# Enclosed 12 kW fibre laser sheet cutter

**Who needs it and why**
- Job shops and steel fabricators that cut plate for welding. Today they cut square edges, grind the bevels by hand and stop the machine to load.

**What it must do**
- Cut sheets of 6,000 x 2,500 mm, up to 35 mm thick and 4,200 kg.
- Bevel all four edges of a 6,000 x 2,000 mm sheet at up to 45°, as customers' welding drawings ask.
- Move at 100 m/min and accelerate at 1 g in both directions of the sheet.
- Hold contours within 0.1 mm per metre.
- Let a crane lay the next sheet while one is being cut; change sheets within 25 s.
- Let slag and scrap be emptied without anyone entering.

**Safety**
- Laser class 1 in use (IEC 60825-1). The operator must be able to watch the cut.

**Limits**
- Floor space 17.5 x 4.6 m, without source, chiller and filter.
- Dry mass at most 16 t, without source and chiller.
- Two shifts a day in smoke, spatter and metal dust.

**Must connect to**
- Laser source, 12 kW at 1,075 nm: armoured fibre with QBH plug, bent no tighter than 200 mm radius where it moves.
- Chiller: 8 mm hoses, 2 L/min, 5 bar at most.
- Oxygen, nitrogen and air for cutting: G3/8, up to 25 bar.
- Shop air: G1/2, 6 bar.
- Fume filter: 5,000 m³/h through a 400 x 200 mm duct.
- Mains: 400 V three-phase, fused at 40 A.

**Business**
- 100 machines a year.
- Build cost at most €110,000, without source, chiller and filter.

## Design

## What the sheet and the bevel ask of the axes

A sheet of 6,000 x 2,500 x 35 weighs 4.1 t. Moving it at 1 g would take 40 kN and twice its length of floor. So the sheet lies still and a gantry, estimated at 440 kg, moves over it.

For bevels, two rotary axes cross 360 mm above the nozzle's tip. Leaning 45° shifts the pivot by 360 x sin 45° = 255 mm. Bevelling both ends of a 6,000 sheet therefore takes 6,509 mm of travel, and both sides of a 2,000 sheet take 2,509. I give the axes 6,520 and 2,600. A linkage that pivots at the tip would save this travel, but adds joints, and so play, just above the cut.

## Options weighed

| Choice | Taken | Rejected, and why |
|---|---|---|
| Sheet change | two pallets on two fixed levels, swapped at one end | a changer at each end: 8.6 + 2 x 7.0 = 22.6 m, over the 17.5 m allowed; a lifting changer needs a second drive for loaded pallets |
| Long drive | rack and pinion on both sides | a 50 mm ball screw 7 m long whirls near 200 rpm, while 100 m/min at 40 mm lead needs 2,500; linear motors need magnets along both ways, which the cost aim rules out |
| Bed | welded plate, annealed, then milled | an 8.4 m casting needs a large pattern and thick walls; cost and mass decide |
| Beam | aluminium extrusion | a steel beam of equal mass has walls a third as thick, too thin for rail threads without added pads |

## Two pallets that pass each other loaded

The pallets' undersides run at 715 and 545 mm. The lower slat tips stand at 700. The upper pallet's cross members start 40 above its underside, at 755, which leaves 55 mm. A 35 mm sheet passes with 20 to spare, less an estimated sag of 7.5.

Two 16B chains tow the pallets in opposite directions from one shaft, so one 2.2 kW gear motor moves both. It pulls 385 N m / 0.0933 m = 4.1 kN.

I rate each pallet at 4,800 kg. Each of its eight bearers then takes 5.9 kN over 2,600 mm. Where the comb's notch leaves 20 x 70 mm, 390 off the middle, the moment of 1.74 kN m gives 107 MPa. The frame, its tracks and the legs reach 160 MPa at most; they are S355, which yields at 355.

The price of two levels is lift travel. To bevel down to the lower slat tips, the pivot must sink from 1,345 to 700 + 255 = 955, which is 390 mm. The lift has 393 below its parked height.

## Driving at 1 g

Each side of the gantry has a 3 kW servo, a 5:1 gearbox and a pinion that feeds 200 mm a turn. 3,000 rpm / 5 x 0.2 m = 120 m/min. Rated force is 2 x 14.33 x 5 x 0.97 / 0.0318 = 4.4 kN, peak 13.1 kN. The carriage, about 100 kg, has a 1.5 kW servo with the same gearing: 1.1 kN rated, 3.3 kN peak.

Bellows cover the ways. A pump oils the long and cross guides and the racks.

## 12 kW that has to end somewhere

Under the middle 470 mm of the sheet's width, a roof pitched at 30° carries 20 mm graphite tiles on 10 mm ceramic fibre board. It takes the spent beam there and sheds scrap into hoppers and six drawers. Graphite also caps five of the cross plates. Elsewhere the beam, by then spread, ends on the steel hoppers and drawers; how long they last is to be tested.

The fume duct runs under this roof. Its inside of 388 x 188 mm gives 5,000 m³/h a speed of 19 m/s. Opened all at once, the twelve ports would draw at under 4 m/s each. So each of six zones has a damper, and only the zone under the cut opens, at about 23 m/s.

## Keeping the light in

The cabin has seven equal bays a side, with filter panes bonded into folded panels. A sliding door closes the front and a shutter the pallet slot at the rear. Two-channel safety switches on door, shutter and drawers open the laser's interlock.

## A head for 25 bar

Cutting gas enters under the lower cover glass. The glass is 7 mm thick over a 30 mm bore: 1.2 x 2.5 x 15² / 7² = 14 MPa, against about 50 for fused silica. It sits in a drawer that comes out sideways. The sensor cone and the ceramic ring are still to be worked out for this pressure. Water runs through the head's blocks.

## Pieces and processes at 100 a year

| Family | Material | Process, and what it asks |
|---|---|---|
| Bed walls, ribs, cross plates | S235, 10 to 16 mm | laser-cut; tenons locate the nine cross plates |
| Rail and rack pads | S235 bar | milled on the annealed bed in one set-up, so they stand proud of the deck |
| Pallet frames, tracks | S355 tube and plate | sawn or laser-cut, welded |
| Panels, roof, doors | DC01, 2 mm | laser-cut and folded; 1,400 side panels a year don't pay for press tools |
| Beam | 6061-T6 | extruded, with stock under rails and rack for milling |
| Carriage, lift slide | 6061-T6 | welded, then machined |
| Head blocks | 6061-T6 | sawn bar, milled and bored |
| Lens cells | brass C360 | turned, seat and thread in one chucking |

Bought: rails, racks, servos, gearboxes, ball screw, strain wave gears, chains, rollers, cylinders, valves, optics, bellows and electrics. Most are catalogue types, which serves the cost aim.

## Order of assembly

1. Weld, anneal and mill the bed; set it on its jacks.
2. Fit dampers, drawers, roof tiles and idlers; roll in the upper pallet.
3. Bolt on the changer with the lower pallet; close the chains; fit the locks.
4. Lay rails and racks; add saddles, drives, beam, carriage, lift, tilt unit and head.
5. Bolt on side frames and end walls; wire and pipe while the cabin is open.
6. Hang side panels, roof and door.

## Check against the brief

The model that follows still lacks six changes that I ask for below. All six must be made before release.

| Target | Verdict |
|---|---|
| 6,000 x 2,500 sheet | met: travel 6,520 x 2,600 |
| 35 mm, 4,200 kg | met for carrying: 55 mm passage, 4,800 kg rating; cutting 35 mm with 12 kW is to be tested |
| 45° on four edges | met on travel: 6,509 and 2,509 needed, so, with the nozzle's stand-off, a 6,000 sheet must lie within 4 mm of its place, which is 78 mm behind the pallet's middle; a crane can't lay it so closely unaided, and the pallets must get stops that locate it |
| 100 m/min | met: 120 |
| 1 g | met on force: 4,370 N / 440 kg = 9.9 m/s² along, 1,090 / 100 = 10.9 across, at rated force; the peak, three times that, covers friction, rotors and a carriage at one end of the beam |
| 0.1 mm per metre | to be tested; at 1 g the head's mounting is estimated to let the nozzle move 0.05 |
| Loading while cutting | met: the changer is open above |
| Change in 25 s | to be tested: 8,350 / 508 = 16.4 s of run, about 3 s for shutter and pins, plus ramps |
| Scrap without entry | met for emptying: six drawers pull out from outside; whether all slag slides down the hoppers' 30° slopes is to be tested |
| Class 1 | missed as listed: the near side's seven lower panels aren't included and must be supplied with every machine; with them, to be tested |
| View of the cut | met from the near side and the front: seven side windows and one in the door; on the far side the drag chain's tray hides part of the view through the rear four of seven |
| Floor space | met for the machine alone: 15.67 x 4.15 m; missed with the changer's light barrier, which isn't included: it stands 1.3 m out and takes 5.9 m of width. Fences within the 4.6 m, with gates that stay locked until the pallets stand, must replace it along the changer's sides, which makes unloading slower; at the end it can stay only if loaded pallets, still to be timed, stop soon enough for 1.3 m: 15.67 + 1.3 = 17.0 m |
| 16 t | met: 13.5 t estimated |
| Two shifts in dust | to be tested |
| Connections | met for plug (QBH), water (8 mm hoses, which lose 1.4 of the 5 bar at 2 L/min), air (G1/2) and duct (400 x 200 mm), and 12 kW draws about 25 A of the 40 at a power factor of 0.7; gas has its G3/8 inlets, but nothing in reserve at 25 bar until the head's elbow is replaced; the drag chains have the fibre's 200 mm radius, its free loop at the head is to be tested |
| €110,000 | not costed: a priced parts list, with hours for welding, machining and assembly, must be drawn up before release; racks, welded bed and folded panels serve it |

Still open:
- The near side stays open below the windows for installation. Seven more panels, mirror images of the far side's, must hang on its tabs before the beam is enabled.
- The electrical cabinet sits over the pallet slot to save floor, so it is reached across the changer with the isolator locked. A removable platform with steps and guard rails must span the pallet there, so that nobody climbs on the slats; its supports are to be worked out.
- The drawers are 3.5 m long and need that much free aisle on the far side when emptied. It lies outside the 4.6 m of floor width, so the buyer must be asked whether it may be used; if not, the drawers must be redesigned.
- The head's gas elbow is rated at 25 bar, with nothing in reserve. One with a higher rating, fit for oxygen, must replace it; its clearance when the head tilts is to be checked.
- The gantry's rubber buffers suit a slow touch. At 2 m/s it carries 880 J, so the control's travel limits must hold. Hydraulic shock absorbers must replace the buffers, for this energy and the drives' peak push; the room for their stroke, and a firm face for them on the saddles, are to be worked out.

design.py (build123d, millimetres) builds the pieces and their assembly, and ends with product, the parts list, where each made piece names the folder of its shop programs. Its other words: bodies: what moves as one, the first standing still; joins: how the copies of a body hold; joints: a tree, each at 0 in the pose drawn; stops: copies that meet at the end of a range; couples: gears, screws, belts and cables; order: each copy with the way it comes from, and how far; show: about six seconds of the product at work; slings: cloth or cord fast to two bodies; carries: the load of its use; yearly: how many are made in a year; spec: the ratings, loads, sizes and flows of such a product; drives: what moves each axis; tools: tool points with their payload; harnesses: wires and cables with their ends, holds and runs, cut to length. Part 1 of 14:

FILE: design.py
"""Enclosed 12 kW fibre laser sheet cutter with a bevel head and a two-level pallet changer.

x runs along the machine with the door end at +x; x = 0 is the seam between the front corner and the side panels, y = 0 the middle.
Each piece has its function, and after it the line that gives its material and the places of its copies.
"""
import itertools
import math
from dataclasses import dataclass

from build123d import *


# ---- Cabin
CABIN_HALF, CABIN_TOP, CABIN_LOW = 1950, 2500, 110
CABIN_FRONT, CABIN_REAR = 715, -7860
SKIN, CORNER_GAP = 2, 0.3
LONG_BEND_R = 4  # sheets over 2 m long are folded in a wider die
PANELS, PANEL_PITCH, PANEL_GAP, PANEL_LOW, PANEL_DEPTH, PANEL_LIP = 7, 1050, 5, 1185, 40, 88
OPEN_SEAM, OPEN_SEAM_LOW, PANEL_LAP = 18, 1600, 20
PANEL_X = [-PANEL_PITCH * (k + 0.5) for k in range(PANELS)]
SEAM_X = [-PANEL_PITCH * k for k in range(PANELS + 1)]
WINDOW, WINDOW_Z, WINDOW_R = (840, 210), 1550, 25
PANE_T, PANE_LAP = 6, 25
FRAME_OUT = CABIN_HALF - PANEL_DEPTH
POST_W, POST_D, POST_FOOT_T = 80, 50, 10
POST_Y = FRAME_OUT - POST_D / 2
POST_X = [0, -2100, -4205, -4415, -6345, -7385]
POST_SCREWS = [(-22, -75), (22, -75)]
WAIST, KNEE_Z, WAIST_SPAN = 50, 660, (POST_X[-1] - POST_W / 2, POST_X[0] + POST_W / 2)
TAB_OFFSET, TAB_W, TAB_H = 225, 80, 32
EAVE_W, EAVE_H, ROOF_HALF, ROOF_Z = 120, 60, 1860, CABIN_TOP - SKIN
END_TUBE, CAP_T = 60, 10
FRAME_SPAN = (CABIN_REAR + SKIN + END_TUBE + CAP_T, CABIN_FRONT - SKIN - END_TUBE - CAP_T)
CORNER_R, CORNER_SEAM = 95, 1720
DOORWAY_Y, DOORWAY_Z = (-670, 830), (385, 2245)
DOOR_Y, DOOR_Z, DOOR_X, DOOR_TRAVEL = (-1878, -310), (280, 2540), (722, 758), 1135
DOOR_WINDOW, DOOR_WINDOW_AT, DOOR_HANDLE_AT = (1030, 665), (-1060, 1578), (-440, 990)
CONSOLE_Y, CONSOLE_X = (830, 1855), 765
SCREEN, SCREEN_AT = (450, 720), (1362, 1660)
REAR_CORNER_OUT, REAR_CORNER_IN, REAR_POST_Y = 1990, 1500, 1820
SLOT_TOP, SHUTTER_HALF, SHUTTER_STROKE = 940, 1478, 400
TRACK_GAP = (CABIN_REAR - 6, CABIN_REAR + 2)  # the shutter's blade comes down through the upper tracks here
CABINET_HALF, CABINET_Z, CABINET_BACK = 1100, (1490, 2420), -7530

# ---- Bed
BED_SPAN, BED_IN, BED_OUT, BED_LOW = (-7850, 520), 1470, 1760, 150
WALL_T, WALL_TOP = 12, 935
DECK_Z, DECK_T, RAIL_Z, RACK_Z = 870, 20, 880, 890
ZONES, ZONE_PITCH, FIRST_CROSS, CROSS_T, CROSS_TOP = 6, 1075, 160, 16, 520
ZONE_X = [FIRST_CROSS - ZONE_PITCH * (k + 0.5) for k in range(ZONES)]
CROSS_X = [FIRST_CROSS - ZONE_PITCH * k for k in range(ZONES + 1)] + [-7200, -7650]
FOOT_X = CROSS_X[2:7:2] + [CROSS_X[7]]
SILL_W, SILL_Z, SILL_T, NOTCH_W, NOTCH_TOP, SPANNER_SLOT_R = 150, (70, 320), 8, 400, 145, 13
SILL_RISES = [(FRAME_SPAN[0], FOOT_X[-1] - 110), (ZONE_X[0] - NOTCH_W / 2, FRAME_SPAN[1])]  # both ends rise behind the corner housings
SILL_NOTCHES = SILL_RISES + [(x - NOTCH_W / 2, x + NOTCH_W / 2) for x in ZONE_X[1:]]
SPANNER_SLOT, SPANNER_SLOT_Z = (125, 36), 132  # at the jacks' heads
SILL_Y = BED_OUT + SILL_W / 2
HAND_HOLE, HAND_HOLE_Z, HAND_HOLE_X = (160, 80), 388, [-630 - 1105 * k for k in range(ZONES)] + [-6680]
ROUND_HOLE, ROUND_HOLES = 110, [(-480, 560), (-1365, 767), (-1107, 582)] + [(-2610 - 1357 * k, 582) for k in range(4)]
LOCK_X, LOCK_WINDOW, LOCK_RISE, LOCK_PIN_D, LOCK_STROKE, LOCK_FACE = -228, (165, 132), 18, 20, 50, 1700
DUCT_W, DUCT_Z, DUCT_T, DUCT_END = 400, (170, 370), 6, -7900
DUCT_PLAY, DAMPER_PLAY = 3, 4.5  # a side, for the sizes and bow of a cold-formed tube
PORT, PORT_R, PORT_RISE, PORT_X = (220, 140), 20, 10, [x - 60 for x in ZONE_X]
DAMPER_STROKE = 250
SHIELD_SLOPE, SHIELD_SEAT_Z, SHIELD_FLAT, SHIELD_TAB = 30, 482, 80, 70  # the pitched roof over the duct
PAD_T, FOOT_Z, LEG_LOW = 20, (50, 70), 75
LIFTING_HOLE = 40  # for a crane's hooks

# ---- Pallets and changer
PALLET_L, PALLET_HALF, PALLET_TUBE, PALLET_H = 6400, 1360, (60, 120), 155
THICKEST_SHEET = 40  # a pallet's cross members lie this much higher than its sides, so that the lower one passes under it loaded
PALLET_Z, PALLET_TRAVEL, PALLET_LOAD_KG = (715, 545), 8350, 4800
BUFFER, SMALL_BUFFER = (50, 30), (30, 20)
PALLET_X = FIRST_CROSS + CROSS_T / 2 - BUFFER[1] - PALLET_L / 2
SLATS, SLAT_PITCH, SLAT_T, SLAT_H, TOOTH_PITCH, TOOTH_H = 56, 112, 3, 80, 50, 22
ROLLER_D, ROLLER_RISE, ROLLER_X = 80, 75, [13 * SLAT_PITCH * (k - 2) for k in range(5)]
ROLLER_OUT, ROLLER_PLAY = 36, 2.5  # its face from the pallet's side, its flange from the track: with both pallets off centre the upper forks pass the lower rollers by 6
TOW_X, TOW_T = PALLET_L / 2 - 50, 40
TRACK_W, TRACK_H, TRACK_T = 100, 40, 5
TRACK_Y = BED_IN - TRACK_W / 2
TRACK_Z = [z + ROLLER_RISE - ROLLER_D / 2 - TRACK_H / 2 for z in PALLET_Z]
CHANGER_SPAN, CHANGER_OUT, CHANGER_Z = (-14850, -7870), 1650, (295, 745)
LEG, LEG_Y, LEG_X = 120, 1580, [-14722, -11880, -9200]
CHAIN_PITCH, SPROCKET_TEETH, CHAIN_W, CHAIN_H = 25.4, 23, 36, 21  # ISO 606 16B-1
SPROCKET_R = CHAIN_PITCH / 2 / math.sin(math.pi / SPROCKET_TEETH)
CHAIN_Y, CHAIN_Z, DRIVE_X, IDLER_X, SHAFT_D = 1432, 510, -8600, 277, 50

GANTRY_X, LONG_TRAVEL, CROSS_TRAVEL, TILT, OVERRUN = -7050, 6520, 2600, 45, 10  # a sheet of 6000, bevelled at both ends, takes 6510
LONG_RAIL_Y, LONG_RAIL_X, LONG_RAIL_L, LONG_BLOCK_X = 1690, -3750, 7280, 260
PINION_R, GEAR_RATIO, RACK = 100 / math.pi, 5, 24  # module 2 helical, 30 teeth: 200 a turn
RACK_BACK, RACK_LINE, MESH = 8, 14, 31.9  # from the rack's screws to its back and to its pitch line; from there to the pinion's axis
LONG_PINION, LONG_RACK_X, LONG_RACK_L = (-260, 1570), -3875, 7250  # the racks reach 55 past the felt pinions' travel
LONG_RACK_Y = LONG_PINION[1] - MESH - RACK_LINE
SADDLE_X, SADDLE_Y, SADDLE_Z = (-360, 320), (1490, 1742), (922, 942)
RISER, RISER_Y, RISER_TOP = (260, 180), 1620, 1004
BEAM_HALF, BEAM_W, BEAM_Z = 1730, 260, (1040, 1340)
CROSS_RAIL_Z, CROSS_RAIL_L, CROSS_RACK_L, CROSS_PINION_X = (1085, 1295), 3000, 3000, 58
CROSS_RACK_X = CROSS_PINION_X + MESH + RACK_LINE
CARRIAGE_X, CARRIAGE_HALF, CARRIAGE_Z, SHELF_Z, BLOCK_Y = (170, 190), 150, (1056, 1880), (1388, 1408), 107
LIFT_RAIL_Z, LIFT_RAIL_L, LIFT_SPACER_T, LIFT_BLOCK_RISE = 1430, 700, 20, (170, 390)
SCREW_X, SCREW_TOP, SCREW_L, SCREW_LEAD = CARRIAGE_X[1] + 28, 1780, 600, 10
SLIDE_X, SLIDE_HALF, DRUM_D, DRUM_T, DRUM_END, DRUM_PLATE_T = (250, 290), 138, 160, 10, 448, 18
HEAD_X, PIVOT_Z, PIVOT_LENGTH, TILT_RATIO, FOCUS_TRAVEL = 650, 1345, 360, 100, 8.5  # the focus moves 4.84 times as far as the collimator

# ---- Ways of the cables and hoses
CABLE_CHANNEL, CABLE_CHANNEL_X, WIDE_CHANNEL, TRAY_T, TRAY_H = (40, 25, 2), (-7700, 400), (100, 50, 3), 3, 50  # width, height, wall
WALL_CHANNEL, WALL_CHANNEL_X, WALL_CHANNEL_Z, WALL_TIE_Z = (60, 30, 2), -7790, (480, 2250), (520, 760, 1260, 2190)
LANE_PITCH, TIE_SLOT, TIE_HOLE, TIE_END = 20, (12, 5), 6, 60
OIL_HOLE, SADDLE_OIL_X, SHELF_OIL_X = 20, 152, 155

# ---- Materials and finishes
STEEL, SHEET, GALVANISED, ALUMINIUM = "mild steel S235", "steel DC01", "galvanised steel DX51D", "aluminium 6061-T6"
STRONG_STEEL = "structural steel S355"  # the pallets' frames, their tracks and the legs
WHITE, SILVER, GREY, DARK, BLACK, RED = "#ecebe8 paint", "#c6c6c8 paint", "#77777a paint", "#5b5b60 paint", "#2f3033 paint", "#a82a36 paint"

PX, NX, PY, NY, UP, DOWN = (1, 0, 0), (-1, 0, 0), (0, 1, 0), (0, -1, 0), (0, 0, 1), (0, 0, -1)
SIDES = (-1, 1)  # near, far
CUT = Mode.SUBTRACT
CLEAR = {3: 3.4, 4: 4.5, 5: 5.5, 6: 6.6, 8: 9, 10: 11, 12: 13.5, 14: 15.5, 16: 17.5, 24: 26}  # ISO 273 medium


# ======== Features: each works on the part that is being built. Sections across X are drawn in (y, z), across Y in (x, z), across Z in (x, y).

def about(middle, size):
    return middle - size / 2, middle + size / 2


def mid(span):
    return (span[0] + span[1]) / 2


def inset(span, by):
    return span[0] + by, span[1] - by


def row(count, pitch, middle=0):
    return [middle + pitch * (k - (count - 1) / 2) for k in range(count)]


def grid(du, dv, middle=(0, 0)):
    return [(u, v) for u in about(middle[0], du) for v in about(middle[1], dv)]


def circle(diameter, count=4, start=45, middle=(0, 0)):
    turns = [math.radians(start + 360 * k / count) for k in range(count)]
    return [(middle[0] + diameter / 2 * math.cos(a), middle[1] + diameter / 2 * math.sin(a)) for a in turns]


def aim(point, way, x_way=None):
    """A place whose z points along way."""
    return Location(Plane(point, x_dir=x_way or (PY if way[0] else PX), z_dir=way))


def across(axis, at):
    return {"X": Plane.YZ.offset(at), "Y": Plane.XZ.offset(-at), "Z": Plane.XY.offset(at)}[axis]


def push(sketch, axis, span, mode):
    extrude(sketch, amount=max(span) - min(span), dir={"X": PX, "Y": PY, "Z": UP}[axis], mode=mode)


def block(xs, ys, zs, mode=Mode.ADD):
    with Locations((mid(xs), mid(ys), mid(zs))):
        Box(*(abs(b - a) for a, b in (xs, ys, zs)), mode=mode)


def rounds(axis, span, diameter, places=((0, 0),), mode=Mode.ADD):
    with BuildSketch(across(axis, min(span)), mode=Mode.PRIVATE) as section:
        with Locations(*places):
            Circle(diameter / 2)
    push(section.sketch, axis, span, mode)


def holes(axis, span, diameter, places=((0, 0),)):
    rounds(axis, span, diameter, places, CUT)


def pads(axis, span, size, radius=0, places=((0, 0),), mode=Mode.ADD):
    with BuildSketch(across(axis, min(span)), mode=Mode.PRIVATE) as section:
        with Locations(*places):
            RectangleRounded(*size, radius) if radius else Rectangle(*size)
    push(section.sketch, axis, span, mode)


def openings(axis, span, size, radius=0, places=((0, 0),)):
    pads(axis, span, size, radius, places, CUT)


def slots(axis, span, length, width, places, angle=0):
    with BuildSketch(across(axis, min(span)), mode=Mode.PRIVATE) as section:
        with Locations(*places):
            SlotOverall(length, width, rotation=angle)
    push(section.sketch, axis, span, CUT)


def box_tube(axis, span, size, wall, middle=(0, 0)):
    """Cold-formed hollow section, EN 10219."""
    with BuildSketch(across(axis, min(span)), mode=Mode.PRIVATE) as section:
        with Locations(middle):
            RectangleRounded(*size, 2 * wall)
            RectangleRounded(size[0] - 2 * wall, size[1] - 2 * wall, wall, mode=CUT)
    push(section.sketch, axis, span, Mode.ADD)


def channel(length, size, ties=None):
    """Cold-rolled channel along x from 0, its back on z = 0 and open upward, with rows of holes for cable ties."""
    width, height, wall = size
    with BuildPart() as trough:
        block((0, length), about(0, width), (0, height))
        block((0, length), about(0, width - 2 * wall), (wall, height), CUT)
        holes("Z", (0, wall), TIE_HOLE, [(x, y) for x in ties or inset((0, length), TIE_END) for y in row(width // LANE_PITCH, LANE_PITCH)])
    return trough.part


def prism(axis, span, outline, mode=Mode.ADD):
    """An outline of corners (u, v) or (u, v, radius), extruded."""
    with BuildSketch(across(axis, min(span)), mode=Mode.PRIVATE) as section:
        Polygon(*[corner[:2] for corner in outline], align=None)
        for u, v, radius in (corner for corner in outline if len(corner) == 3):
            fillet(section.vertices().sort_by_distance((u, v, 0))[0], radius)
    push(section.sketch, axis, span, mode)


def folded(axis, span, path, thickness=SKIN, radius=None):
    """Sheet bent along a path, which is the face on the outside of the first bend. A third number at a corner is its own inner radius."""
    points = [Vector(*corner[:2]) for corner in path]
    ways = [(b - a).normalized() for a, b in zip(points, points[1:])]
    turns = [math.copysign(1, a.cross(b).Z) for a, b in zip(ways, ways[1:])]
    normals = [Vector(-way.Y, way.X) * turns[0] for way in ways]
    face, back = [], []
    for k, point in enumerate(points):
        before, after = normals[max(k - 1, 0)], normals[min(k, len(ways) - 1)]
        other = point + (before + after) * (thickness / (1 + before.dot(after)))
        radii = [(), ()]
        if 0 < k < len(ways):
            inner = path[k][2] if len(path[k]) == 3 else radius or thickness
            radii = [(inner + thickness,), (inner,)][::int(turns[k - 1] * turns[0])]
        face.append((point.X, point.Y, *radii[0]))
        back.append((other.X, other.Y, *radii[1]))
    prism(axis, span, face + back[::-1])


def tray(axis, face, rim, us, vs, radius=SKIN):
    """A sheet across the axis with four flanges that run from its face to rim. They meet edge to edge, over a relief at each corner."""
    straight = (face + math.copysign(radius + SKIN, rim - face), rim)
    for along, over, bend_axis in zip((us, vs), (vs, us), "XYZ".replace(axis, "")[::-1]):
        path = [(rim, along[0]), (face, along[0]), (face, along[1]), (rim, along[1])]
        depth_first = "XYZ".replace(bend_axis, "")[0] == axis
        folded(bend_axis, inset(over, radius + SKIN), [corner if depth_first else corner[::-1] for corner in path], radius=radius)
        for wall in zip(along, inset(along, SKIN)):
            block(*(straight if name == axis else inset(over, SKIN + CORNER_GAP) if name == bend_axis else wall for name in "XYZ"))


def turned(profile, mode=Mode.ADD):
    """A half section of (diameter, z), revolved about z."""
    with BuildSketch(Plane.XZ, mode=Mode.PRIVATE) as section:
        Polygon(*[(d / 2, z) for d, z in profile], align=None)
    revolve(section.sketch.faces(), Axis.Z, mode=mode)


def hexagon(span, flats, mode=Mode.ADD):
    with BuildSketch(across("Z", min(span)), mode=Mode.PRIVATE) as section:
        RegularPolygon(flats / 2, 6, major_radius=False)
    push(section.sketch, "Z", span, mode)


# ======== The list of pieces

PIECES, PLACES, COPIES, BODY_OF = {}, {}, {}, {}
# A standard part that serves in several places is one piece
SHARED = {f"{norm} {size}": f"{kind} {size}" for norm, kind, sizes in (
    ("ISO4017", "Hex bolt", ["M12x25"]), ("ISO4032", "Nut", ["M4"]),
    ("ISO4762", "Cap screw", "M3x8 M4x12 M5x16 M5x20 M6x16 M6x20 M6x25 M6x30 M6x50 M8x20 M8x25".split()),
    ("ISO7380", "Button head screw", "M4x8 M5x10 M6x12 M8x16".split() + ["M4x10 with thread lock", "M6x12 with thread lock"])) for size in sizes}


def listed(name, entry, places, body, use=None):
    """body: one name for all copies, or several that share the copies evenly, in turn. use: the name of these copies of a shared piece."""
    bodies, earlier = [body] if isinstance(body, str) else body, PLACES.get(name, [])
    PIECES[name], PLACES[name] = entry, earlier + places
    COPIES[use or name] = [f"{name}-{len(earlier) + k + 1}" for k in range(len(places))]
    BODY_OF.update({copy: bodies[k * len(bodies) // len(places)] for k, copy in enumerate(COPIES[use or name])})


def made(name, material, finish, places, body="frame", **more):
    listed(name, {"folder": name.lower().replace(" ", "_"), "material": material, "finish": finish, **more}, places, body)


def bought(name, sold_as, material, finish, grams, places, body="frame", **more):
    listed(name, {"bought": sold_as, "material": material, "finish": finish, "grams": grams, **more}, places, body)


def standard(name, size, places, body="frame"):
    listed(SHARED.get(size, name), {"bought": size}, places, body, name)


def of(name, share=0, shares=1):
    """The copies of a piece, or one of several equal shares of them."""
    if not isinstance(name, str):
        return name
    count = len(COPIES[name]) // shares
    return COPIES[name][share * count:][:count]


def piece_of(copy):
    return copy.rpartition("-")[0]


def place_of(copy):
    return PLACES[piece_of(copy)][int(copy.rpartition("-")[2]) - 1]


def thread(d, pitch, start, end, male=False):
    return {"male": male, "d": d, "pitch": pitch, "from": list(start), "to": list(end)}


PIPE = {"G1/8": (9.73, 0.907, 9), "G3/8": (16.66, 1.337, 14), "G1/2": (20.96, 1.814, 16)}  # ISO 228: diameter, pitch, depth
PIPE_DRILL = {"G1/8": 8.8, "G3/8": 15.2}


def ports(size, mouths, inward):
    d, pitch, depth = PIPE[size]
    return [thread(d, pitch, mouth, Vector(mouth) + Vector(inward) * depth) for mouth in mouths]


def tapped(d, pitch, places, span):
    return [thread(d, pitch, (x, y, span[0]), (x, y, span[1])) for x, y in places]


def on(places, points, z=0, way=UP):
    """Places at points (x, y) and height z of each of the given places; for a screw, way is where its head looks."""
    return [place * aim((x, y, z), way) for place in places for x, y in points]


def both(xs, y, z=0):
    """Places on the near side, then on the far side."""
    return [Pos(x, side * y, z) for side in SIDES for x in xs]


def facing(xs, y, z=0):
    """As both(), with the near copies turned round, so that +y of each looks outward."""
    return [Pos(x, side * y, z) * Rot(0, 0, 90 - 90 * side) for side in SIDES for x in xs]


def flipped(x, y, z):
    """A flat plate on each side, the near one turned over."""
    return [Pos(x, side * y, z) * Rot(90 - 90 * side, 0, 0) for side in SIDES]


HERE = [Pos(0, 0, 0)]


# ======== Standard parts and units that several modules use

CAP_HEAD = {3: (5.5, 2.5), 4: (7, 3), 5: (8.5, 4), 6: (10, 5), 8: (13, 6), 10: (16, 8), 12: (18, 10), 16: (24, 14)}  # ISO 4762: head, key
BUTTON_HEAD = {4: (7.6, 2.2, 2.5), 5: (9.5, 2.75, 3), 6: (10.5, 3.3, 4), 8: (14, 4.4, 5)}  # ISO 7380: head, height, key
HEX_HEAD = {10: (16, 6.4), 12: (18, 7.5), 14: (21, 8.8), 16: (24, 10), 24: (36, 15)}  # ISO 4017: flats, height
NUT = {"ISO4032": {4: (7, 3.2), 5: (8, 4.7), 24: (36, 21.5)}, "ISO4035": {10: (16, 5)}}  # flats, height


def designation(name):
    """Of a standard part: its norm, its thread and its length."""
    norm, size, *_ = PIECES[name]["bought"].split()
    d, *more = map(float, size[1:].split("x"))
    return norm, d, NUT[norm][d][1] if norm in NUT else more[0]


def make_fastener(name):
    norm, d, length = designation(name)
    with BuildPart() as fastener:
        if norm in NUT:
            hexagon((0, length), NUT[norm][d][0])
            holes("Z", (0, length), d)
        elif norm == "ISO4017":
            hexagon((0, HEX_HEAD[d][1]), HEX_HEAD[d][0])
            rounds("Z", (-length, 0), d)
        elif norm == "ISO4762":
            head, key = CAP_HEAD[d]
            turned([(0, -length), (d, -length), (d, 0), (head, 0), (head, d), (0, d)])
            hexagon((0.45 * d, d), key, CUT)
        else:
            head, height, key = BUTTON_HEAD[d]
            turned([(0, -length), (d, -length), (d, 0), (head, 0), (head, 0.25 * height), (0.55 * head, height), (0, height)])
            hexagon((0.3 * height, height), key, CUT)
    return fastener.part


# Profile rails by size: width, height, waist, screw hole, counterbore and its depth, height over the block
RAIL = {25: (23, 22, 16.6, 7, 11, 9, 40), 30: (28, 26, 20.5, 9, 14, 12, 42)}
RAIL_PITCH, RAIL_SCREW = {25: 60, 30: 80}, {25: (6, 1), 30: (8, 1.25)}  # a cap screw in every hole: its diameter and pitch
RAIL_SCREW_L = {"Long": 30, "Cross": 25, "Lift": 50, "Door": 20}
BLOCK_HOLES = {25: grid(35, 35), 30: grid(52, 72)}
BLOCK_L, LUBRICATION_PORT = {25: 84, 30: 97.4}, 9


def rail_holes(size, length):
    return [(x, 0) for x in row(int((length - 40) // RAIL_PITCH[size]) + 1, RAIL_PITCH[size])]


def sunk_screws(places, seat, top, bore, d, length):
    """Cap screws ISO 4762 in their counterbores; they are drawn as one with their rail or rack."""
    holes("Z", (seat, top), bore, places)
    rounds("Z", (seat, seat + d), CAP_HEAD[d][0], places)
    rounds("Z", (seat - length, 0), d, places)
    with BuildSketch(across("Z", seat + 0.45 * d), mode=Mode.PRIVATE) as sockets:
        with Locations(*places):
            RegularPolygon(CAP_HEAD[d][1] / 2, 6, major_radius=False)
    push(sockets.sketch, "Z", (0.45 * d, d), CUT)


def screw_threads(places, d, pitch, reach):
    return [thread(d, pitch, (x, y, 0), (x, y, -reach), True) for x, y in places]


def rail_threads(name, size, length):
    return screw_threads(rail_holes(size, length), *RAIL_SCREW[size], RAIL_SCREW_L[name] - RAIL[size][1] + RAIL[size][5])


def rail_screws(name, size, length):
    return f"with {len(rail_holes(size, length))} cap screws M{RAIL_SCREW[size][0]} x {RAIL_SCREW_L[name]}, class 12.9"


def rail_section(size, play=0):
    width, height, waist = RAIL[size][:3]
    w, n = width / 2 + play, waist / 2 + play
    half = [(w, 0), (w, 0.45 * height), (n, 0.58 * height), (n, 0.68 * height), (w, 0.8 * height), (w, height + play)]
    return half + [(-y, z) for y, z in half[::-1]]


def profile_rail(name, size, length):
    _, height, _, _, head, sink, _ = RAIL[size]
    with BuildPart() as rail:
        prism("X", about(0, length), rail_section(size))
        sunk_screws(rail_holes(size, length), height - sink, height, head, RAIL_SCREW[size][0], RAIL_SCREW_L[name])
    return rail.part


def grease_nipple(point):
    """DIN 71412 A, M6, pointing to +x, as it comes fitted to a unit."""
    with BuildPart(mode=Mode.PRIVATE) as nipple:
        hexagon((-1, 3), 7)
        turned([(0, 3), (6, 3), (5, 4.5), (5, 6), (6.5, 7), (6.5, 8), (3, 10.5), (0, 10.5)])
    with Locations(aim(point, PX)):
        add(nipple.part)


def square_block(greased=False):
    """Square block 25."""
    top = RAIL[25][6]
    with BuildPart() as carriage:
        pads("Z", (5.5, top), (58, 48))
        pads("Z", (5.5, top - 2), (BLOCK_L[25], 46))
        prism("X", about(0, BLOCK_L[25]), rail_section(25, 0.15), CUT)
        holes("Z", (top - 8, top), 6, BLOCK_HOLES[25])
        if greased:
            grease_nipple((BLOCK_L[25] / 2, 0, top - LUBRICATION_PORT))
    return carriage.part


def rail_set(name, length, rails, rail_body, blocks, block_body):
    sold_as = f"profile rail and carriage 25, standard, {length} long, 26.5 kN, {rail_screws(name, 25, length)}"
    bought(f"{name} rail", sold_as, "bearing steel", "ground steel", round(3.35 * length), rails, rail_body, threads=rail_threads(name, 25, length))
    bought(f"{name} block", sold_as, "bearing steel", "ground steel", 510, blocks, block_body, threads=tapped(6, 1, BLOCK_HOLES[25], (40, 32)))


def rubber_buffer(size, stud):
    with BuildPart() as buffer:
        rounds("Z", (0, size[1]), size[0])
        fillet(buffer.edges().group_by(Axis.Z)[-1], 3)
        rounds("Z", (-2 * stud, 0), stud)
    return buffer.part


def buffers(name, size, stud, places, body="frame"):
    bought(name, f"rubber stop buffer {size[0]} x {size[1]}, one stud M{stud}", "rubber NR", "black rubber", 2 * size[0], places, body,
           threads=[thread(stud, {8: 1.25, 10: 1.5}[stud], (0, 0, 0), (0, 0, -2 * stud), True)])


CYLINDER_BARREL, CYLINDER_MOUTH = 26.5, 34


def cylinder_ports(stroke, lock=0):
    """Rod side, piston side, and the release of a rod lock of this length."""
    return [(0, -8.5 - lock), (0, -55.5 - stroke - lock)] + [(0, -lock / 2)] * bool(lock)


def round_cylinder_body(stroke, lock=0):
    """ISO 6432, bore 25: the shoulder behind the M22 x 1.5 nose lies on z = 0."""
    back = -64 - stroke - lock
    with BuildPart() as body:
        turned([(0, back), (30, back), (30, back + 17), (CYLINDER_BARREL, back + 17), (CYLINDER_BARREL, -17 - lock), (30, -17 - lock), (30, 0),
                (22, 0), (22, 22), (10.2, 22), (10.2, back + 17), (0, back + 17)])
        pads("Z", (back - 24, back), (16, 22))
        holes("X", (-8, 8), 8, [(0, back - 12)])
        rounds("Y", (10, CYLINDER_MOUTH), 12, cylinder_ports(stroke, lock))  # push-in fittings in the G1/8 ports
    return body.part


def round_cylinder_rod(stroke):
    with BuildPart() as rod:
        rounds("Z", (-40 - stroke, 50), 10)
    return rod.part


def round_cylinders(name, stroke, places, out, lug, body, lock=""):
    """The rod stands out this far, and its nut locks it against the lug's face, at that distance from the nose's shoulder."""
    sold_as = f"air cylinder ISO 6432, bore 25, stroke {stroke}, cushioned{lock}, 295 N at 6 bar, with push-in speed controls 6"
    # The nose is set in a tapped bracket with thread lock, in place of its nut
    bought(f"{name} cylinder", sold_as, "stainless steel 304 and aluminium", "aluminium", 190 + stroke // 2 + 230 * bool(lock), places, threads=[thread(22, 1.5, (0, 0, 0), (0, 0, 22), True)])
    bought(f"{name} cylinder rod", sold_as, "stainless steel", "chrome", round(76 + 0.62 * stroke), [place * Pos(0, 0, out) for place in places], body,
           threads=[thread(10, 1.25, (0, 0, 28), (0, 0, 50), True)])
    standard(f"{name} rod nut", "ISO4035 M10x1.25", on(places, [(0, 0)], lug, DOWN), body)


# ======== Bed: one weldment, stress-relieved, its decks milled after welding

BOX_Y = (BED_IN + WALL_T, BED_OUT - WALL_T)
LOCK_Z = [z + LOCK_RISE for z in PALLET_Z]
TIE_X, TIE_Z, TIE_HOLES, TIE_PLATE, TIE_PLATE_T = -7860, 345, (-110, -50, 50, 110), (280, 70), 12
TAKE_UP = (-12, 80)  # the idlers' travel, 1% of the chains' centres
IDLER_SLOTS = [(x, 0) for x in about(0, 338)]
IDLER_BOLTS = [(x + mid(TAKE_UP), 0) for x, _ in IDLER_SLOTS]
REAR_PLATE_T, TROUGH_Y, TROUGH_LOW = 6, 1290, 383
# Each pallet is stopped and slowed in the cabin by its own two sensors: the upper by its front roller, the lower by its tow arm's fork
SENSOR_AT = [(PALLET_X + x - back, z) for x, z in ((ROLLER_X[-1], PALLET_Z[0] + ROLLER_RISE), (TOW_X, CHAIN_Z - 60)) for back in (0, 600)]
RAIL_PAD_W, RACK_PAD_W, SHOULDER = 50, 25, (14, 5)
TENON_Z, TENON_L, TENON_PLAY = (210, 310), 10, 0.4
HOSE_HOLE, HOSE_WAY, HOSE_CROSSING = (56, 40), (110, DUCT_Z[1] + 22), (WALL_CHANNEL_X + 15, 240)
WALL_OPENING, WALL_OPENING_AT = (80, 110), (-7765, 390)  # behind the rear corners
SENSOR_HOLE, SENSOR_WAY, SENSOR_L, SENSOR_BARREL = 40, (1570, 320), 46, 35
DRAWER_SENSOR_D, DRAWER_SENSOR_L, DRAWER_SENSOR_NUT, DRAWER_SENSOR_Y = 30, 60, 4, BED_IN + 40
RIB_H, RIB_WINDOW, RIB_WINDOW_PITCH = DECK_Z - DECK_T - BED_LOW - WALL_T, (130, 190), 300
BOX_CHANNEL_Z, EAVE_CHANNEL_Y, EAVE_CHANNEL_Z = BED_LOW + WALL_T + (RIB_H - RIB_WINDOW_PITCH - RIB_WINDOW[1]) / 2, FRAME_OUT - POST_D - CABLE_CHANNEL[0] / 2, 2330
RACK_PITCH, RACK_SEAT, RACK_SCREW_L = 125, RACK - 7, 30  # eight screws grip each length of 1000 with 19 kN; the pinion pushes with 7 at most


def rack_holes(length):
    return [(x, 0) for x in row(length // RACK_PITCH, RACK_PITCH)]


def make_outer_wall():
    through = about(0, WALL_T)
    with BuildPart() as wall:
        block(BED_SPAN, through, (BED_LOW, WALL_TOP))
        openings("Y", through, HAND_HOLE, 8, [(x, HAND_HOLE_Z) for x in HAND_HOLE_X])
        openings("Y", through, LOCK_WINDOW, 8, [(LOCK_X, z) for z in LOCK_Z])
        holes("Y", through, ROUND_HOLE, ROUND_HOLES)
        openings("Y", through, WALL_OPENING, 20, [WALL_OPENING_AT])
    return wall.part
made("Outer wall", STEEL, DARK, both([0], BED_OUT - WALL_T / 2))


def make_inner_wall():
    through = about(0, WALL_T)
    with BuildPart() as wall:
        block(BED_SPAN, through, (BED_LOW, DECK_Z - DECK_T))
        holes("Y", through, LOCK_PIN_D + 2, [(LOCK_X, z) for z in LOCK_Z])
        holes("Y", through, 50, SENSOR_AT)
        openings("Y", through, (CABLE_CHANNEL[0] + TENON_PLAY, HOSE_HOLE[1]), 0, [(HOSE_CROSSING[0], HOSE_CROSSING[1] + HOSE_HOLE[1] / 2)])  # the hose channel is welded in here
        holes("Y", through, 12, [(TIE_X + x, TIE_Z) for x in TIE_HOLES[2:]] + [(IDLER_X + x, CHAIN_Z) for x, _ in IDLER_BOLTS])
        openings("Y", through, (CROSS_T + TENON_PLAY, TENON_Z[1] - TENON_Z[0] + TENON_PLAY), 0, [(x, mid(TENON_Z)) for x in CROSS_X])
    return wall.part
made("Inner wall", STEEL, DARK, both([0], BED_IN + WALL_T / 2))


def make_wall_bottom():
    with BuildPart() as bottom:
        block(BED_SPAN, about(0, BOX_Y[1] - BOX_Y[0]), (0, WALL_T))
        holes("Z", (0, WALL_T), DRAWER_SENSOR_D, [(x, mid(BOX_Y) - DRAWER_SENSOR_Y) for x in ZONE_X])  # M30 x 1.5 for the drawers' sensors; drains in the far wall
    return bottom.part
made("Wall bottom", STEEL, BLACK, both([0], mid(BOX_Y), BED_LOW))


def make_wall_rib():
    through = about(0, 10)
    with BuildPart() as rib:
        block(through, about(0, BOX_Y[1] - BOX_Y[0]), (0, RIB_H))
        chamfer(rib.edges().filter_by(Axis.X), 20)  # clears the walls' long seams
        openings("X", through, RIB_WINDOW, 40, [(0, z) for z in row(2, RIB_WINDOW_PITCH, RIB_H / 2)])
    return rib.part
made("Wall rib", STEEL, BLACK, both([FIRST_CROSS] + FOOT_X, mid(BOX_Y), BED_LOW + WALL_T))


def make_deck():
    through = about(0, DECK_T)
    with BuildPart() as deck:
        block(BED_SPAN, (0, BOX_Y[1] - BED_IN), through)
        holes("Z", through, 8, [(LONG_RAIL_X + x, LONG_RAIL_Y - BED_IN) for x, _ in rail_holes(30, LONG_RAIL_L)])
    return deck.part
made("Deck", STEEL, DARK, flipped(0, BED_IN, DECK_Z - DECK_T / 2))


def make_rail_pad():
    """Rail bed 30, with a datum shoulder on its outer side."""
    span, edge = (DECK_Z - RAIL_Z, SHOULDER[1]), RAIL[30][0] / 2
    with BuildPart() as pad:
        block(about(0, LONG_RAIL_L), (edge + SHOULDER[0] - RAIL_PAD_W, edge + SHOULDER[0]), span)
        block(about(0, LONG_RAIL_L), (-RAIL_PAD_W, edge), (0, SHOULDER[1]), CUT)
        holes("Z", span, 8, rail_holes(30, LONG_RAIL_L))
    return pad.part
made("Rail pad", STEEL, DARK, facing([LONG_RAIL_X], LONG_RAIL_Y, RAIL_Z))


def make_rack_pad():
    with BuildPart() as pad:
        block(about(0, LONG_RACK_L), (RACK_LINE - 3 - RACK_PAD_W, RACK_LINE - 3), (DECK_Z - RACK_Z, 0))
        holes("Z", (-17, 0), 6, rack_holes(LONG_RACK_L))
    return pad.part
made("Rack pad", STEEL, DARK, facing([LONG_RACK_X], LONG_RACK_Y, RACK_Z))


def make_way_guard():
    with BuildPart() as guard:
        block(BED_SPAN, about(0, 6), (0, 40))
    return guard.part
made("Way guard", STEEL, SILVER, both([0], BED_OUT - 3, WALL_TOP))


def make_sill():
    through, jacks = about(0, SILL_W), [(x, 0) for x in FOOT_X]
    top_wall, low_wall = (SILL_Z[1] - SILL_T, SILL_Z[1]), (SILL_Z[0], SILL_Z[0] + SILL_T)
    with BuildPart() as sill:
        box_tube("X", FRAME_SPAN, (SILL_W, SILL_Z[1] - SILL_Z[0]), SILL_T, (0, mid(SILL_Z)))
        for span in SILL_NOTCHES:
            block(span, through, (SILL_Z[0], NOTCH_TOP), CUT)
        openings("Y", through, SPANNER_SLOT, SPANNER_SLOT_R, [(x, SPANNER_SLOT_Z) for x in FOOT_X])
        holes("Z", top_wall, 45, jacks)
        holes("Z", low_wall, CLEAR[24], jacks)
        holes("Z", top_wall, 8, [(x + dx, side * (POST_Y + dy - SILL_Y)) for x in POST_X for dx, dy in POST_SCREWS for side in SIDES])  # drilled for either hand
    return sill.part
made("Sill", STEEL, "#4c4c52 paint", both([0], SILL_Y))


def cross_outline():
    """Low at both ends, where the tow arm passes, with a horn under the chain guide."""
    horn = CHAIN_Z - SPROCKET_R - CHAIN_H / 2 - 12.2
    half = [(BED_IN, BED_LOW), (BED_IN, round(horn)), (1420, round(horn)), (1420, 375), (1280, 375), (1240, CROSS_TOP)]
    return half + [(-y, z) for y, z in half[::-1]]


def duct_window(through):
    """The duct lies on its lower edge."""
    openings("X", through, (DUCT_W + 2 * DUCT_PLAY, DUCT_Z[1] - DUCT_Z[0] + 2 * DUCT_PLAY), 2 * DUCT_T, [(0, mid(DUCT_Z) + DUCT_PLAY)])


def make_cross_plate():
    through = about(0, CROSS_T)
    with BuildPart() as plate:
        prism("X", through, cross_outline())
        block(through, inset((-BED_IN, BED_IN), -TENON_L), TENON_Z)  # tenons, plug-welded in the inner walls
        openings("X", through, HOSE_HOLE, 6, [(HOSE_WAY[0], HOSE_WAY[1] + HOSE_HOLE[1] / 2)])  # the air lines run under the heat shields
        block(through, about(0, SHIELD_TAB + 3), (SHIELD_SEAT_Z, CROSS_TOP), CUT)  # takes the heat shields' tabs
        duct_window(through)
    return plate.part
made("Cross plate", STEEL, BLACK, [Pos(x, 0, 0) for x in CROSS_X])


def make_bed_front_plate():
    half = [(BED_IN, BED_LOW), (BED_IN, DECK_Z - DECK_T), (1200, DECK_Z - DECK_T), (900, 400)]
    with BuildPart() as plate:
        prism("X", (-CROSS_T, 0), half + [(-y, z) for y, z in half[::-1]])
        openings("X", (-CROSS_T, 0), (160, 230), 20, [(side * BED_IN, CHAIN_Z) for side in SIDES])  # the idlers go in here
        openings("X", (-CROSS_T, 0), HOSE_HOLE, 6, [(HOSE_WAY[0], HOSE_WAY[1] + HOSE_HOLE[1] / 2)])  # and the damper channel here
    return plate.part
made("Bed front plate", STEEL, DARK, [Pos(BED_SPAN[1] - 10, 0, 0)])


def make_bed_rear_plate():
    """Sill and jambs of the pallet slot: only pallets, rollers, tow arms and chains pass it, and the shutter laps it."""
    through, sill, arm, fork, head = (-REAR_PLATE_T, 0), PALLET_Z[1] + 20, 430, 394, SLOT_TOP + 20
    wall, track, jamb, edge = BED_IN + 0.5, TRACK_Z[0] + TRACK_H / 2 + 1, PALLET_HALF + ROLLER_OUT + 12, REAR_CORNER_IN + 20
    half = [(edge, BED_LOW), (edge, head), (jamb, head), (jamb, track), (wall, track), (wall, fork), (1395, fork), (1395, arm), (TROUGH_Y + 4, arm), (TROUGH_Y + 4, sill)]
    with BuildPart() as plate:
        prism("X", through, half + [(-y, z) for y, z in half[::-1]])
        duct_window(through)
        openings("X", through, (TIE_PLATE_T + 3, TIE_PLATE[1] + 3), 0, [(side * (BED_IN - TIE_PLATE_T / 2), TIE_Z) for side in SIDES])
    return plate.part


made("Bed rear plate", STEEL, DARK, [Pos(BED_SPAN[0], 0, 0)])


def make_foot_block():
    with BuildPart() as foot:
        pads("Z", FOOT_Z, (140, 100), 5)
        holes("Z", FOOT_Z, 24)
    return foot.part
made("Foot block", STEEL, BLACK, both(FOOT_X, SILL_Y))

LEG_JACK, DIMPLE, FRONT_LEG_Y = 130, 4, 1100
LEGS = facing([FIRST_CROSS + (CROSS_T + LEG) / 2], FRONT_LEG_Y) + facing(LEG_X, LEG_Y)
JACKS = both(FOOT_X, SILL_Y) + on(LEGS, [(0, LEG_JACK)])


def make_floor_pad():
    with BuildPart() as pad:
        pads("Z", (0, PAD_T), (180, 180), 10)
        holes("Z", (PAD_T - DIMPLE, PAD_T), CLEAR[24])
    return pad.part
made("Floor pad", STEEL, BLACK, JACKS)
standard("Jack screw", "ISO4017 M24x100", on(JACKS, [(0, 0)], PAD_T - DIMPLE + 100))
standard("Jack nut", "ISO4032 M24", on(JACKS, [(0, 0)], FOOT_Z[0], DOWN))


def make_bed_track():
    with BuildPart() as track:
        box_tube("X", (TRACK_GAP[1], FIRST_CROSS), (TRACK_W, TRACK_H), TRACK_T)
        holes("Y", about(0, TRACK_W), LOCK_PIN_D + 3, [(LOCK_X, LOCK_Z[1] - TRACK_Z[1])])
    return track.part
made("Bed track", STRONG_STEEL, BLACK, [Pos(0, side * TRACK_Y, z) for side in SIDES for z in TRACK_Z])


def make_chain_guide():
    with BuildPart() as guide:
        block((CROSS_X[-1] - 50, FIRST_CROSS + 20), about(0, 15), (0, 12))
    return guide.part
made("Chain guide", STEEL, BLACK, [Pos(0, side * CHAIN_Y, z) for z in (TRACK_Z[1] + TRACK_H / 2, cross_outline()[1][1]) for side in SIDES])


def make_cable_channel():
    """One in each box wall, one under each eave."""
    return channel(CABLE_CHANNEL_X[1] - CABLE_CHANNEL_X[0], CABLE_CHANNEL)
made("Cable channel", STEEL, DARK, both(CABLE_CHANNEL_X[:1], mid(BOX_Y), BOX_CHANNEL_Z) + both(CABLE_CHANNEL_X[:1], EAVE_CHANNEL_Y, EAVE_CHANNEL_Z))
BOX_CHANNELS, EAVE_CHANNELS = of("Cable channel", 0, 2), of("Cable channel", 1, 2)


def make_damper_channel():
    """Lies loose in the cross plates, and is drawn out by the doorway before a damper is lifted off."""
    return channel(FIRST_CROSS + 100 - CABLE_CHANNEL_X[0], CABLE_CHANNEL)
made("Damper channel", STEEL, BLACK, [Pos(CABLE_CHANNEL_X[0], *HOSE_WAY)])


def make_hose_channel():
    """From the far box wall to the fume duct, under the pallet chain."""
    return channel(BOX_Y[0] - DUCT_W / 2 - DUCT_T, CABLE_CHANNEL, [3 * TIE_END])
made("Hose channel", STEEL, BLACK, [aim((HOSE_CROSSING[0], DUCT_W / 2 + DUCT_T, HOSE_CROSSING[1]), UP, PY)])


def make_channel_pad():
    """Spreads the hose channel's end on the duct's wall."""
    with BuildPart() as pad:
        pads("X", (-DUCT_T, 0), (100, 100), 8, [(0, CABLE_CHANNEL[1] / 2)])
    return pad.part
made("Channel pad", STEEL, BLACK, PLACES["Hose channel"])


# ---- Fume duct, dampers and slag drawers

DUCT_SIZE = (DUCT_W, DUCT_Z[1] - DUCT_Z[0])
DAMPER_L, DAMPER_T, DAMPER_SKIRT, DAMPER_SEAL = 270, 3, 192, (15, 6)
DAMPER_Z = DUCT_Z[1] + DAMPER_SEAL[1]
DAMPER_AXIS, DAMPER_LUG, DAMPER_NOSE = DAMPER_Z + 27, 129, 167
DAMPERS = [f"damper {k + 1}" for k in range(ZONES)]
DRAWERS = [f"drawer {k + 1}" for k in range(ZONES)]
DRAWER_W, DRAWER_Y, DRAWER_Z, DRAWER_AXLES, DRAWER_WHEEL = 330, (-BED_IN, BED_OUT + SILL_W + SKIN), (40, 142), (-1000, 1600), 60
DRAWER_LAP, DRAWER_GRIP, DRAWER_TONGUE = 20, (200, 36, 50), 60  # the front over the sill's notch; the grip's width, reach and rise
SHIELD_T, SHIELD_EAVE, SHIELD_LIP, TILE_T, TILE_BOARD_T = 4, 272, 26, 20, 10
SHIELD_FALL = math.tan(math.radians(SHIELD_SLOPE))
SHIELD_PITCH = Pos(0, 0, SHIELD_FLAT / 2 * SHIELD_FALL) * Rot(-SHIELD_SLOPE, 0, 0)  # y runs down the far slope's underside, from the ridge
EDGE_TILE, EDGE_TILE_Y, EDGE_TILE_SLOT = (50, 35), (0.5, 1235), CROSS_T + 1
TILE_L = ZONE_PITCH - EDGE_TILE[0] - 2
HOPPER_SLOPE, HOPPER_T, HOPPER_MOUTH, HOPPER_Y = 30, 4, 290, (DUCT_W / 2 + 15, BED_IN)


def make_duct():
    with BuildPart() as duct:
        box_tube("X", (DUCT_END, FIRST_CROSS + 30), DUCT_SIZE, DUCT_T)
        openings("Y", about(0, DUCT_W), PORT, PORT_R, [(x, PORT_RISE) for x in PORT_X])
    return duct.part
made("Duct", STEEL, BLACK, [Pos(0, 0, mid(DUCT_Z))])


def make_duct_cap():
    with BuildPart() as cap:
        pads("X", (0, 6), (DUCT_SIZE[0] - DUCT_T, DUCT_SIZE[1] - DUCT_T), 9)
    return cap.part
made("Duct cap", STEEL, BLACK, [Pos(FIRST_CROSS + 30, 0, mid(DUCT_Z))])


def make_duct_flange():
    through = (-10, 0)
    with BuildPart() as flange:
        pads("X", through, (DUCT_SIZE[0] + 80, DUCT_SIZE[1] + 80), 10)
        openings("X", through, (DUCT_SIZE[0] - 2 * DUCT_T, DUCT_SIZE[1] - 2 * DUCT_T), DUCT_T)
        holes("X", through, CLEAR[10], [(y, z) for y in row(3, DUCT_SIZE[0] / 2 + 22) for z in about(0, DUCT_SIZE[1] + 44)])
    return flange.part
made("Duct flange", STEEL, BLACK, [Pos(DUCT_END, 0, mid(DUCT_Z))])


def make_damper():
    half = DUCT_W / 2 + DAMPER_PLAY + DAMPER_T
    with BuildPart() as damper:
        folded("X", about(0, DAMPER_L), [(-half, -DAMPER_SKIRT), (-half, DAMPER_T), (half, DAMPER_T), (half, -DAMPER_SKIRT)], DAMPER_T)
    return damper.part


made("Damper", STEEL, "zinc steel", [Pos(x, 0, DAMPER_Z) for x in PORT_X], DAMPERS)


def make_damper_seal():
    """One loop round the inside of the damper's rim, so round both ports. The damper rides on it; it is drawn free, 1.5 into the duct's sides."""
    (width, height), half, low = DAMPER_SEAL, DUCT_W / 2 + DAMPER_PLAY, -DAMPER_SKIRT
    with BuildPart() as seal:
        for edge, top, radius, mode in ((half, 0, DAMPER_T, Mode.ADD), (half - height, -height, 2 * DUCT_T, CUT)):
            prism("X", about(0, DAMPER_L), [(-edge, low), (edge, low), (edge, top, radius), (-edge, top, radius)], mode)
        block(about(0, DAMPER_L - 2 * width), (-half, half), (low + width, 0), CUT)
    return seal.part


bought("Damper seal", "self-adhesive soft aramid felt sealing strip 15 x 6, 2.1 m", "felt", "grey felt", 25, PLACES["Damper"], DAMPERS)


def make_damper_lug():
    with BuildPart() as lug:
        block((-10, 0), about(0, 40), (DAMPER_Z + DAMPER_T - DAMPER_AXIS, 16))
        holes("X", (-10, 0), 10)  # rod end M10 x 1.25
    return lug.part
made("Damper lug", STEEL, "zinc steel", [Pos(x + DAMPER_LUG, 0, DAMPER_AXIS) for x in PORT_X], DAMPERS)


def make_damper_bracket():
    with BuildPart() as bracket:
        block((-16, 0), about(0, 120), (DUCT_Z[1] - DAMPER_AXIS, 24))
        holes("X", (-16, 0), 22)  # ISO 6432 nose M22 x 1.5
    return bracket.part
made("Damper bracket", STEEL, BLACK, [Pos(x + DAMPER_NOSE, 0, DAMPER_AXIS) for x in PORT_X])


def make_damper_cylinder():
    return round_cylinder_body(DAMPER_STROKE)


def make_damper_cylinder_rod():
    return round_cylinder_rod(DAMPER_STROKE)
round_cylinders("Damper", DAMPER_STROKE, [aim((x + DAMPER_NOSE, 0, DAMPER_AXIS), NX, UP) for x in PORT_X], 0, DAMPER_NOSE - DAMPER_LUG, DAMPERS)


def on_pitch(down, up):
    """The point (y, z) that lies so far down the shield's far slope, and so far over its underside."""
    return tuple((SHIELD_PITCH * Pos(0, down, up)).position)[1:]


def make_heat_shield():
    """A pitched roof, from which scrap slides into the hopper. Its ridge lies in the notches of two cross plates, its eaves end just over the hopper, and their lips hold the tiles."""
    half = [on_pitch(SHIELD_EAVE, SHIELD_LIP), on_pitch(SHIELD_EAVE, 0), (SHIELD_FLAT / 2, 0)]
    with BuildPart() as shield:
        folded("X", about(0, ZONE_PITCH - CROSS_T - 4), half + [(-y, z) for y, z in half[::-1]], SHIELD_T)
        pads("Z", (0, SHIELD_T), (ZONE_PITCH - 2, SHIELD_TAB))
    return shield.part


made("Heat shield", STEEL, "steel", [Pos(x, 0, SHIELD_SEAT_Z) for x in ZONE_X])


def make_shield_board():
    """An angled ridge piece. It keeps the tiles' heat from the shield, and so from the cylinders and hoses under it."""
    eave, top = SHIELD_EAVE - 2 * SHIELD_T - 1, SHIELD_T + TILE_BOARD_T
    half = [on_pitch(-SHIELD_T * SHIELD_FALL, SHIELD_T), on_pitch(eave, SHIELD_T), on_pitch(eave, top), on_pitch(-top * SHIELD_FALL, top)]
    with BuildPart() as board:
        prism("X", about(0, TILE_L), half + [(-y, z) for y, z in half[2:0:-1]])
    return board.part


made("Shield board", "ceramic fibre board", "white plastic", PLACES["Heat shield"])

def make_shield_tile():
    """Takes the spent beam; slag doesn't stick to it. Two meet in a mitre at the ridge, 41 under the lower pallet's bearers."""
    low, eave = SHIELD_T + TILE_BOARD_T, SHIELD_EAVE - SHIELD_T
    mitre = [(0.4 - z * SHIELD_FALL, z) for z in (low + TILE_T, low)]
    with BuildPart() as tile:
        prism("X", about(0, TILE_L), [(eave, low), (eave, low + TILE_T), *mitre])
    return tile.part


made("Shield tile", "graphite", "graphite", [shield * turn * SHIELD_PITCH for shield in PLACES["Heat shield"] for turn in facing([0], 0)])


def make_edge_tile():
    """Sits astride each cross plate under the cutting field."""
    span, low = about(0, EDGE_TILE_Y[1] - EDGE_TILE_Y[0]), TILE_T - EDGE_TILE[1]
    with BuildPart() as tile:
        block(about(0, EDGE_TILE[0]), span, (low, TILE_T))
        block(about(0, EDGE_TILE_SLOT), span, (low, 0), CUT)
    return tile.part


made("Edge tile", "graphite", "graphite", [Pos(x, side * mid(EDGE_TILE_Y), CROSS_TOP) for x in CROSS_X[1:ZONES] for side in SIDES])


def make_hopper():
    """One to a zone; its slopes are notched for the duct and the damper."""
    half, floor, width = (ZONE_PITCH - CROSS_T) / 2, HOPPER_MOUTH / 2 + 12, HOPPER_Y[1] - HOPPER_Y[0]
    rise = (half - floor) * math.tan(math.radians(HOPPER_SLOPE))
    with BuildPart() as hopper:
        folded("Y", (-BED_IN, BED_IN), [(-half, rise), (-floor, 0), (floor, 0), (half, rise)], HOPPER_T)
        openings("Z", (0, HOPPER_T), (HOPPER_MOUTH, width - 60), 10, [(0, side * mid(HOPPER_Y)) for side in SIDES])
        with Locations(*[turn * Pos(floor, 0, 0) * Rot(0, -HOPPER_SLOPE, 0) * Pos(25, 0, 0) for turn in facing([0], 0)]):
            Box(half, 2 * HOPPER_Y[0], 4 * HOPPER_T, align=(Align.MIN, Align.CENTER, Align.CENTER), mode=CUT)
    return hopper.part


made("Hopper", STEEL, BLACK, [Pos(x, 0, BED_LOW) for x in ZONE_X])


def make_slag_drawer():
    """Its closed front laps the sill's notch and stops on the sill; the tongue at its back then lies under a safety sensor."""
    (back, front), (low, top), (grip, reach, rise), lap = DRAWER_Y, DRAWER_Z, DRAWER_GRIP, NOTCH_TOP + DRAWER_LAP
    with BuildPart() as drawer:
        tray("Z", low, top, about(0, DRAWER_W), DRAWER_Y, LONG_BEND_R)
        block(about(0, NOTCH_W + 2 * DRAWER_LAP), (front - SKIN, front), (low + 10, lap))
        folded("X", about(0, grip), [(front - SKIN, lap), (front - SKIN, lap + rise), (front + reach, lap + rise), (front + reach, lap + rise - 18)], radius=LONG_BEND_R)
        block(about(0, DRAWER_W), (back, back + SKIN), (top - 10, top), CUT)
        folded("X", about(0, DRAWER_W - 20), [(back - DRAWER_TONGUE, top), (back + SKIN, top), (back + SKIN, top - 10)], radius=LONG_BEND_R)
    return drawer.part


made("Slag drawer", STEEL, BLACK, [Pos(x, 0, 0) for x in ZONE_X], DRAWERS)


def make_drawer_axle():
    half = DRAWER_W / 2 + 3
    with BuildPart() as axle:
        pads("X", (-half, half), (20, 20))
        for side in SIDES:
            holes("X", (side * half, side * (half - 22)), 10)
    return axle.part
made("Drawer axle", STEEL, BLACK, [Pos(x, y, DRAWER_WHEEL / 2) for x in ZONE_X for y in DRAWER_AXLES], DRAWERS)


def make_drawer_wheel():
    """Drawn as one with its stud."""
    with BuildPart() as wheel:
        turned([(0, -16), (10, -16), (10, 0), (18, 0), (18, 2), (DRAWER_WHEEL, 2), (DRAWER_WHEEL, 22), (0, 22)])
        hexagon((17, 22), 6, CUT)
    return wheel.part
bought("Drawer wheel", "ball-bearing stud roller 60 x 20, stud M10 with thread lock", "steel", "zinc steel", 380,
       [place * aim((side * (DRAWER_W / 2 + 3), 0, 0), (side, 0, 0)) for place in PLACES["Drawer axle"] for side in SIDES], DRAWERS, threads=[thread(10, 1.5, (0, 0, 0), (0, 0, -16), True)])


def make_drawer_sensor():
    """Screwed up into the near wall's bottom, through the sill's notch. It lets go when its drawer is 20 out."""
    with BuildPart() as sensor:
        rounds("Z", (-DRAWER_SENSOR_L, 0), DRAWER_SENSOR_D)
        hexagon((-DRAWER_SENSOR_NUT, 0), 36)
    return sensor.part
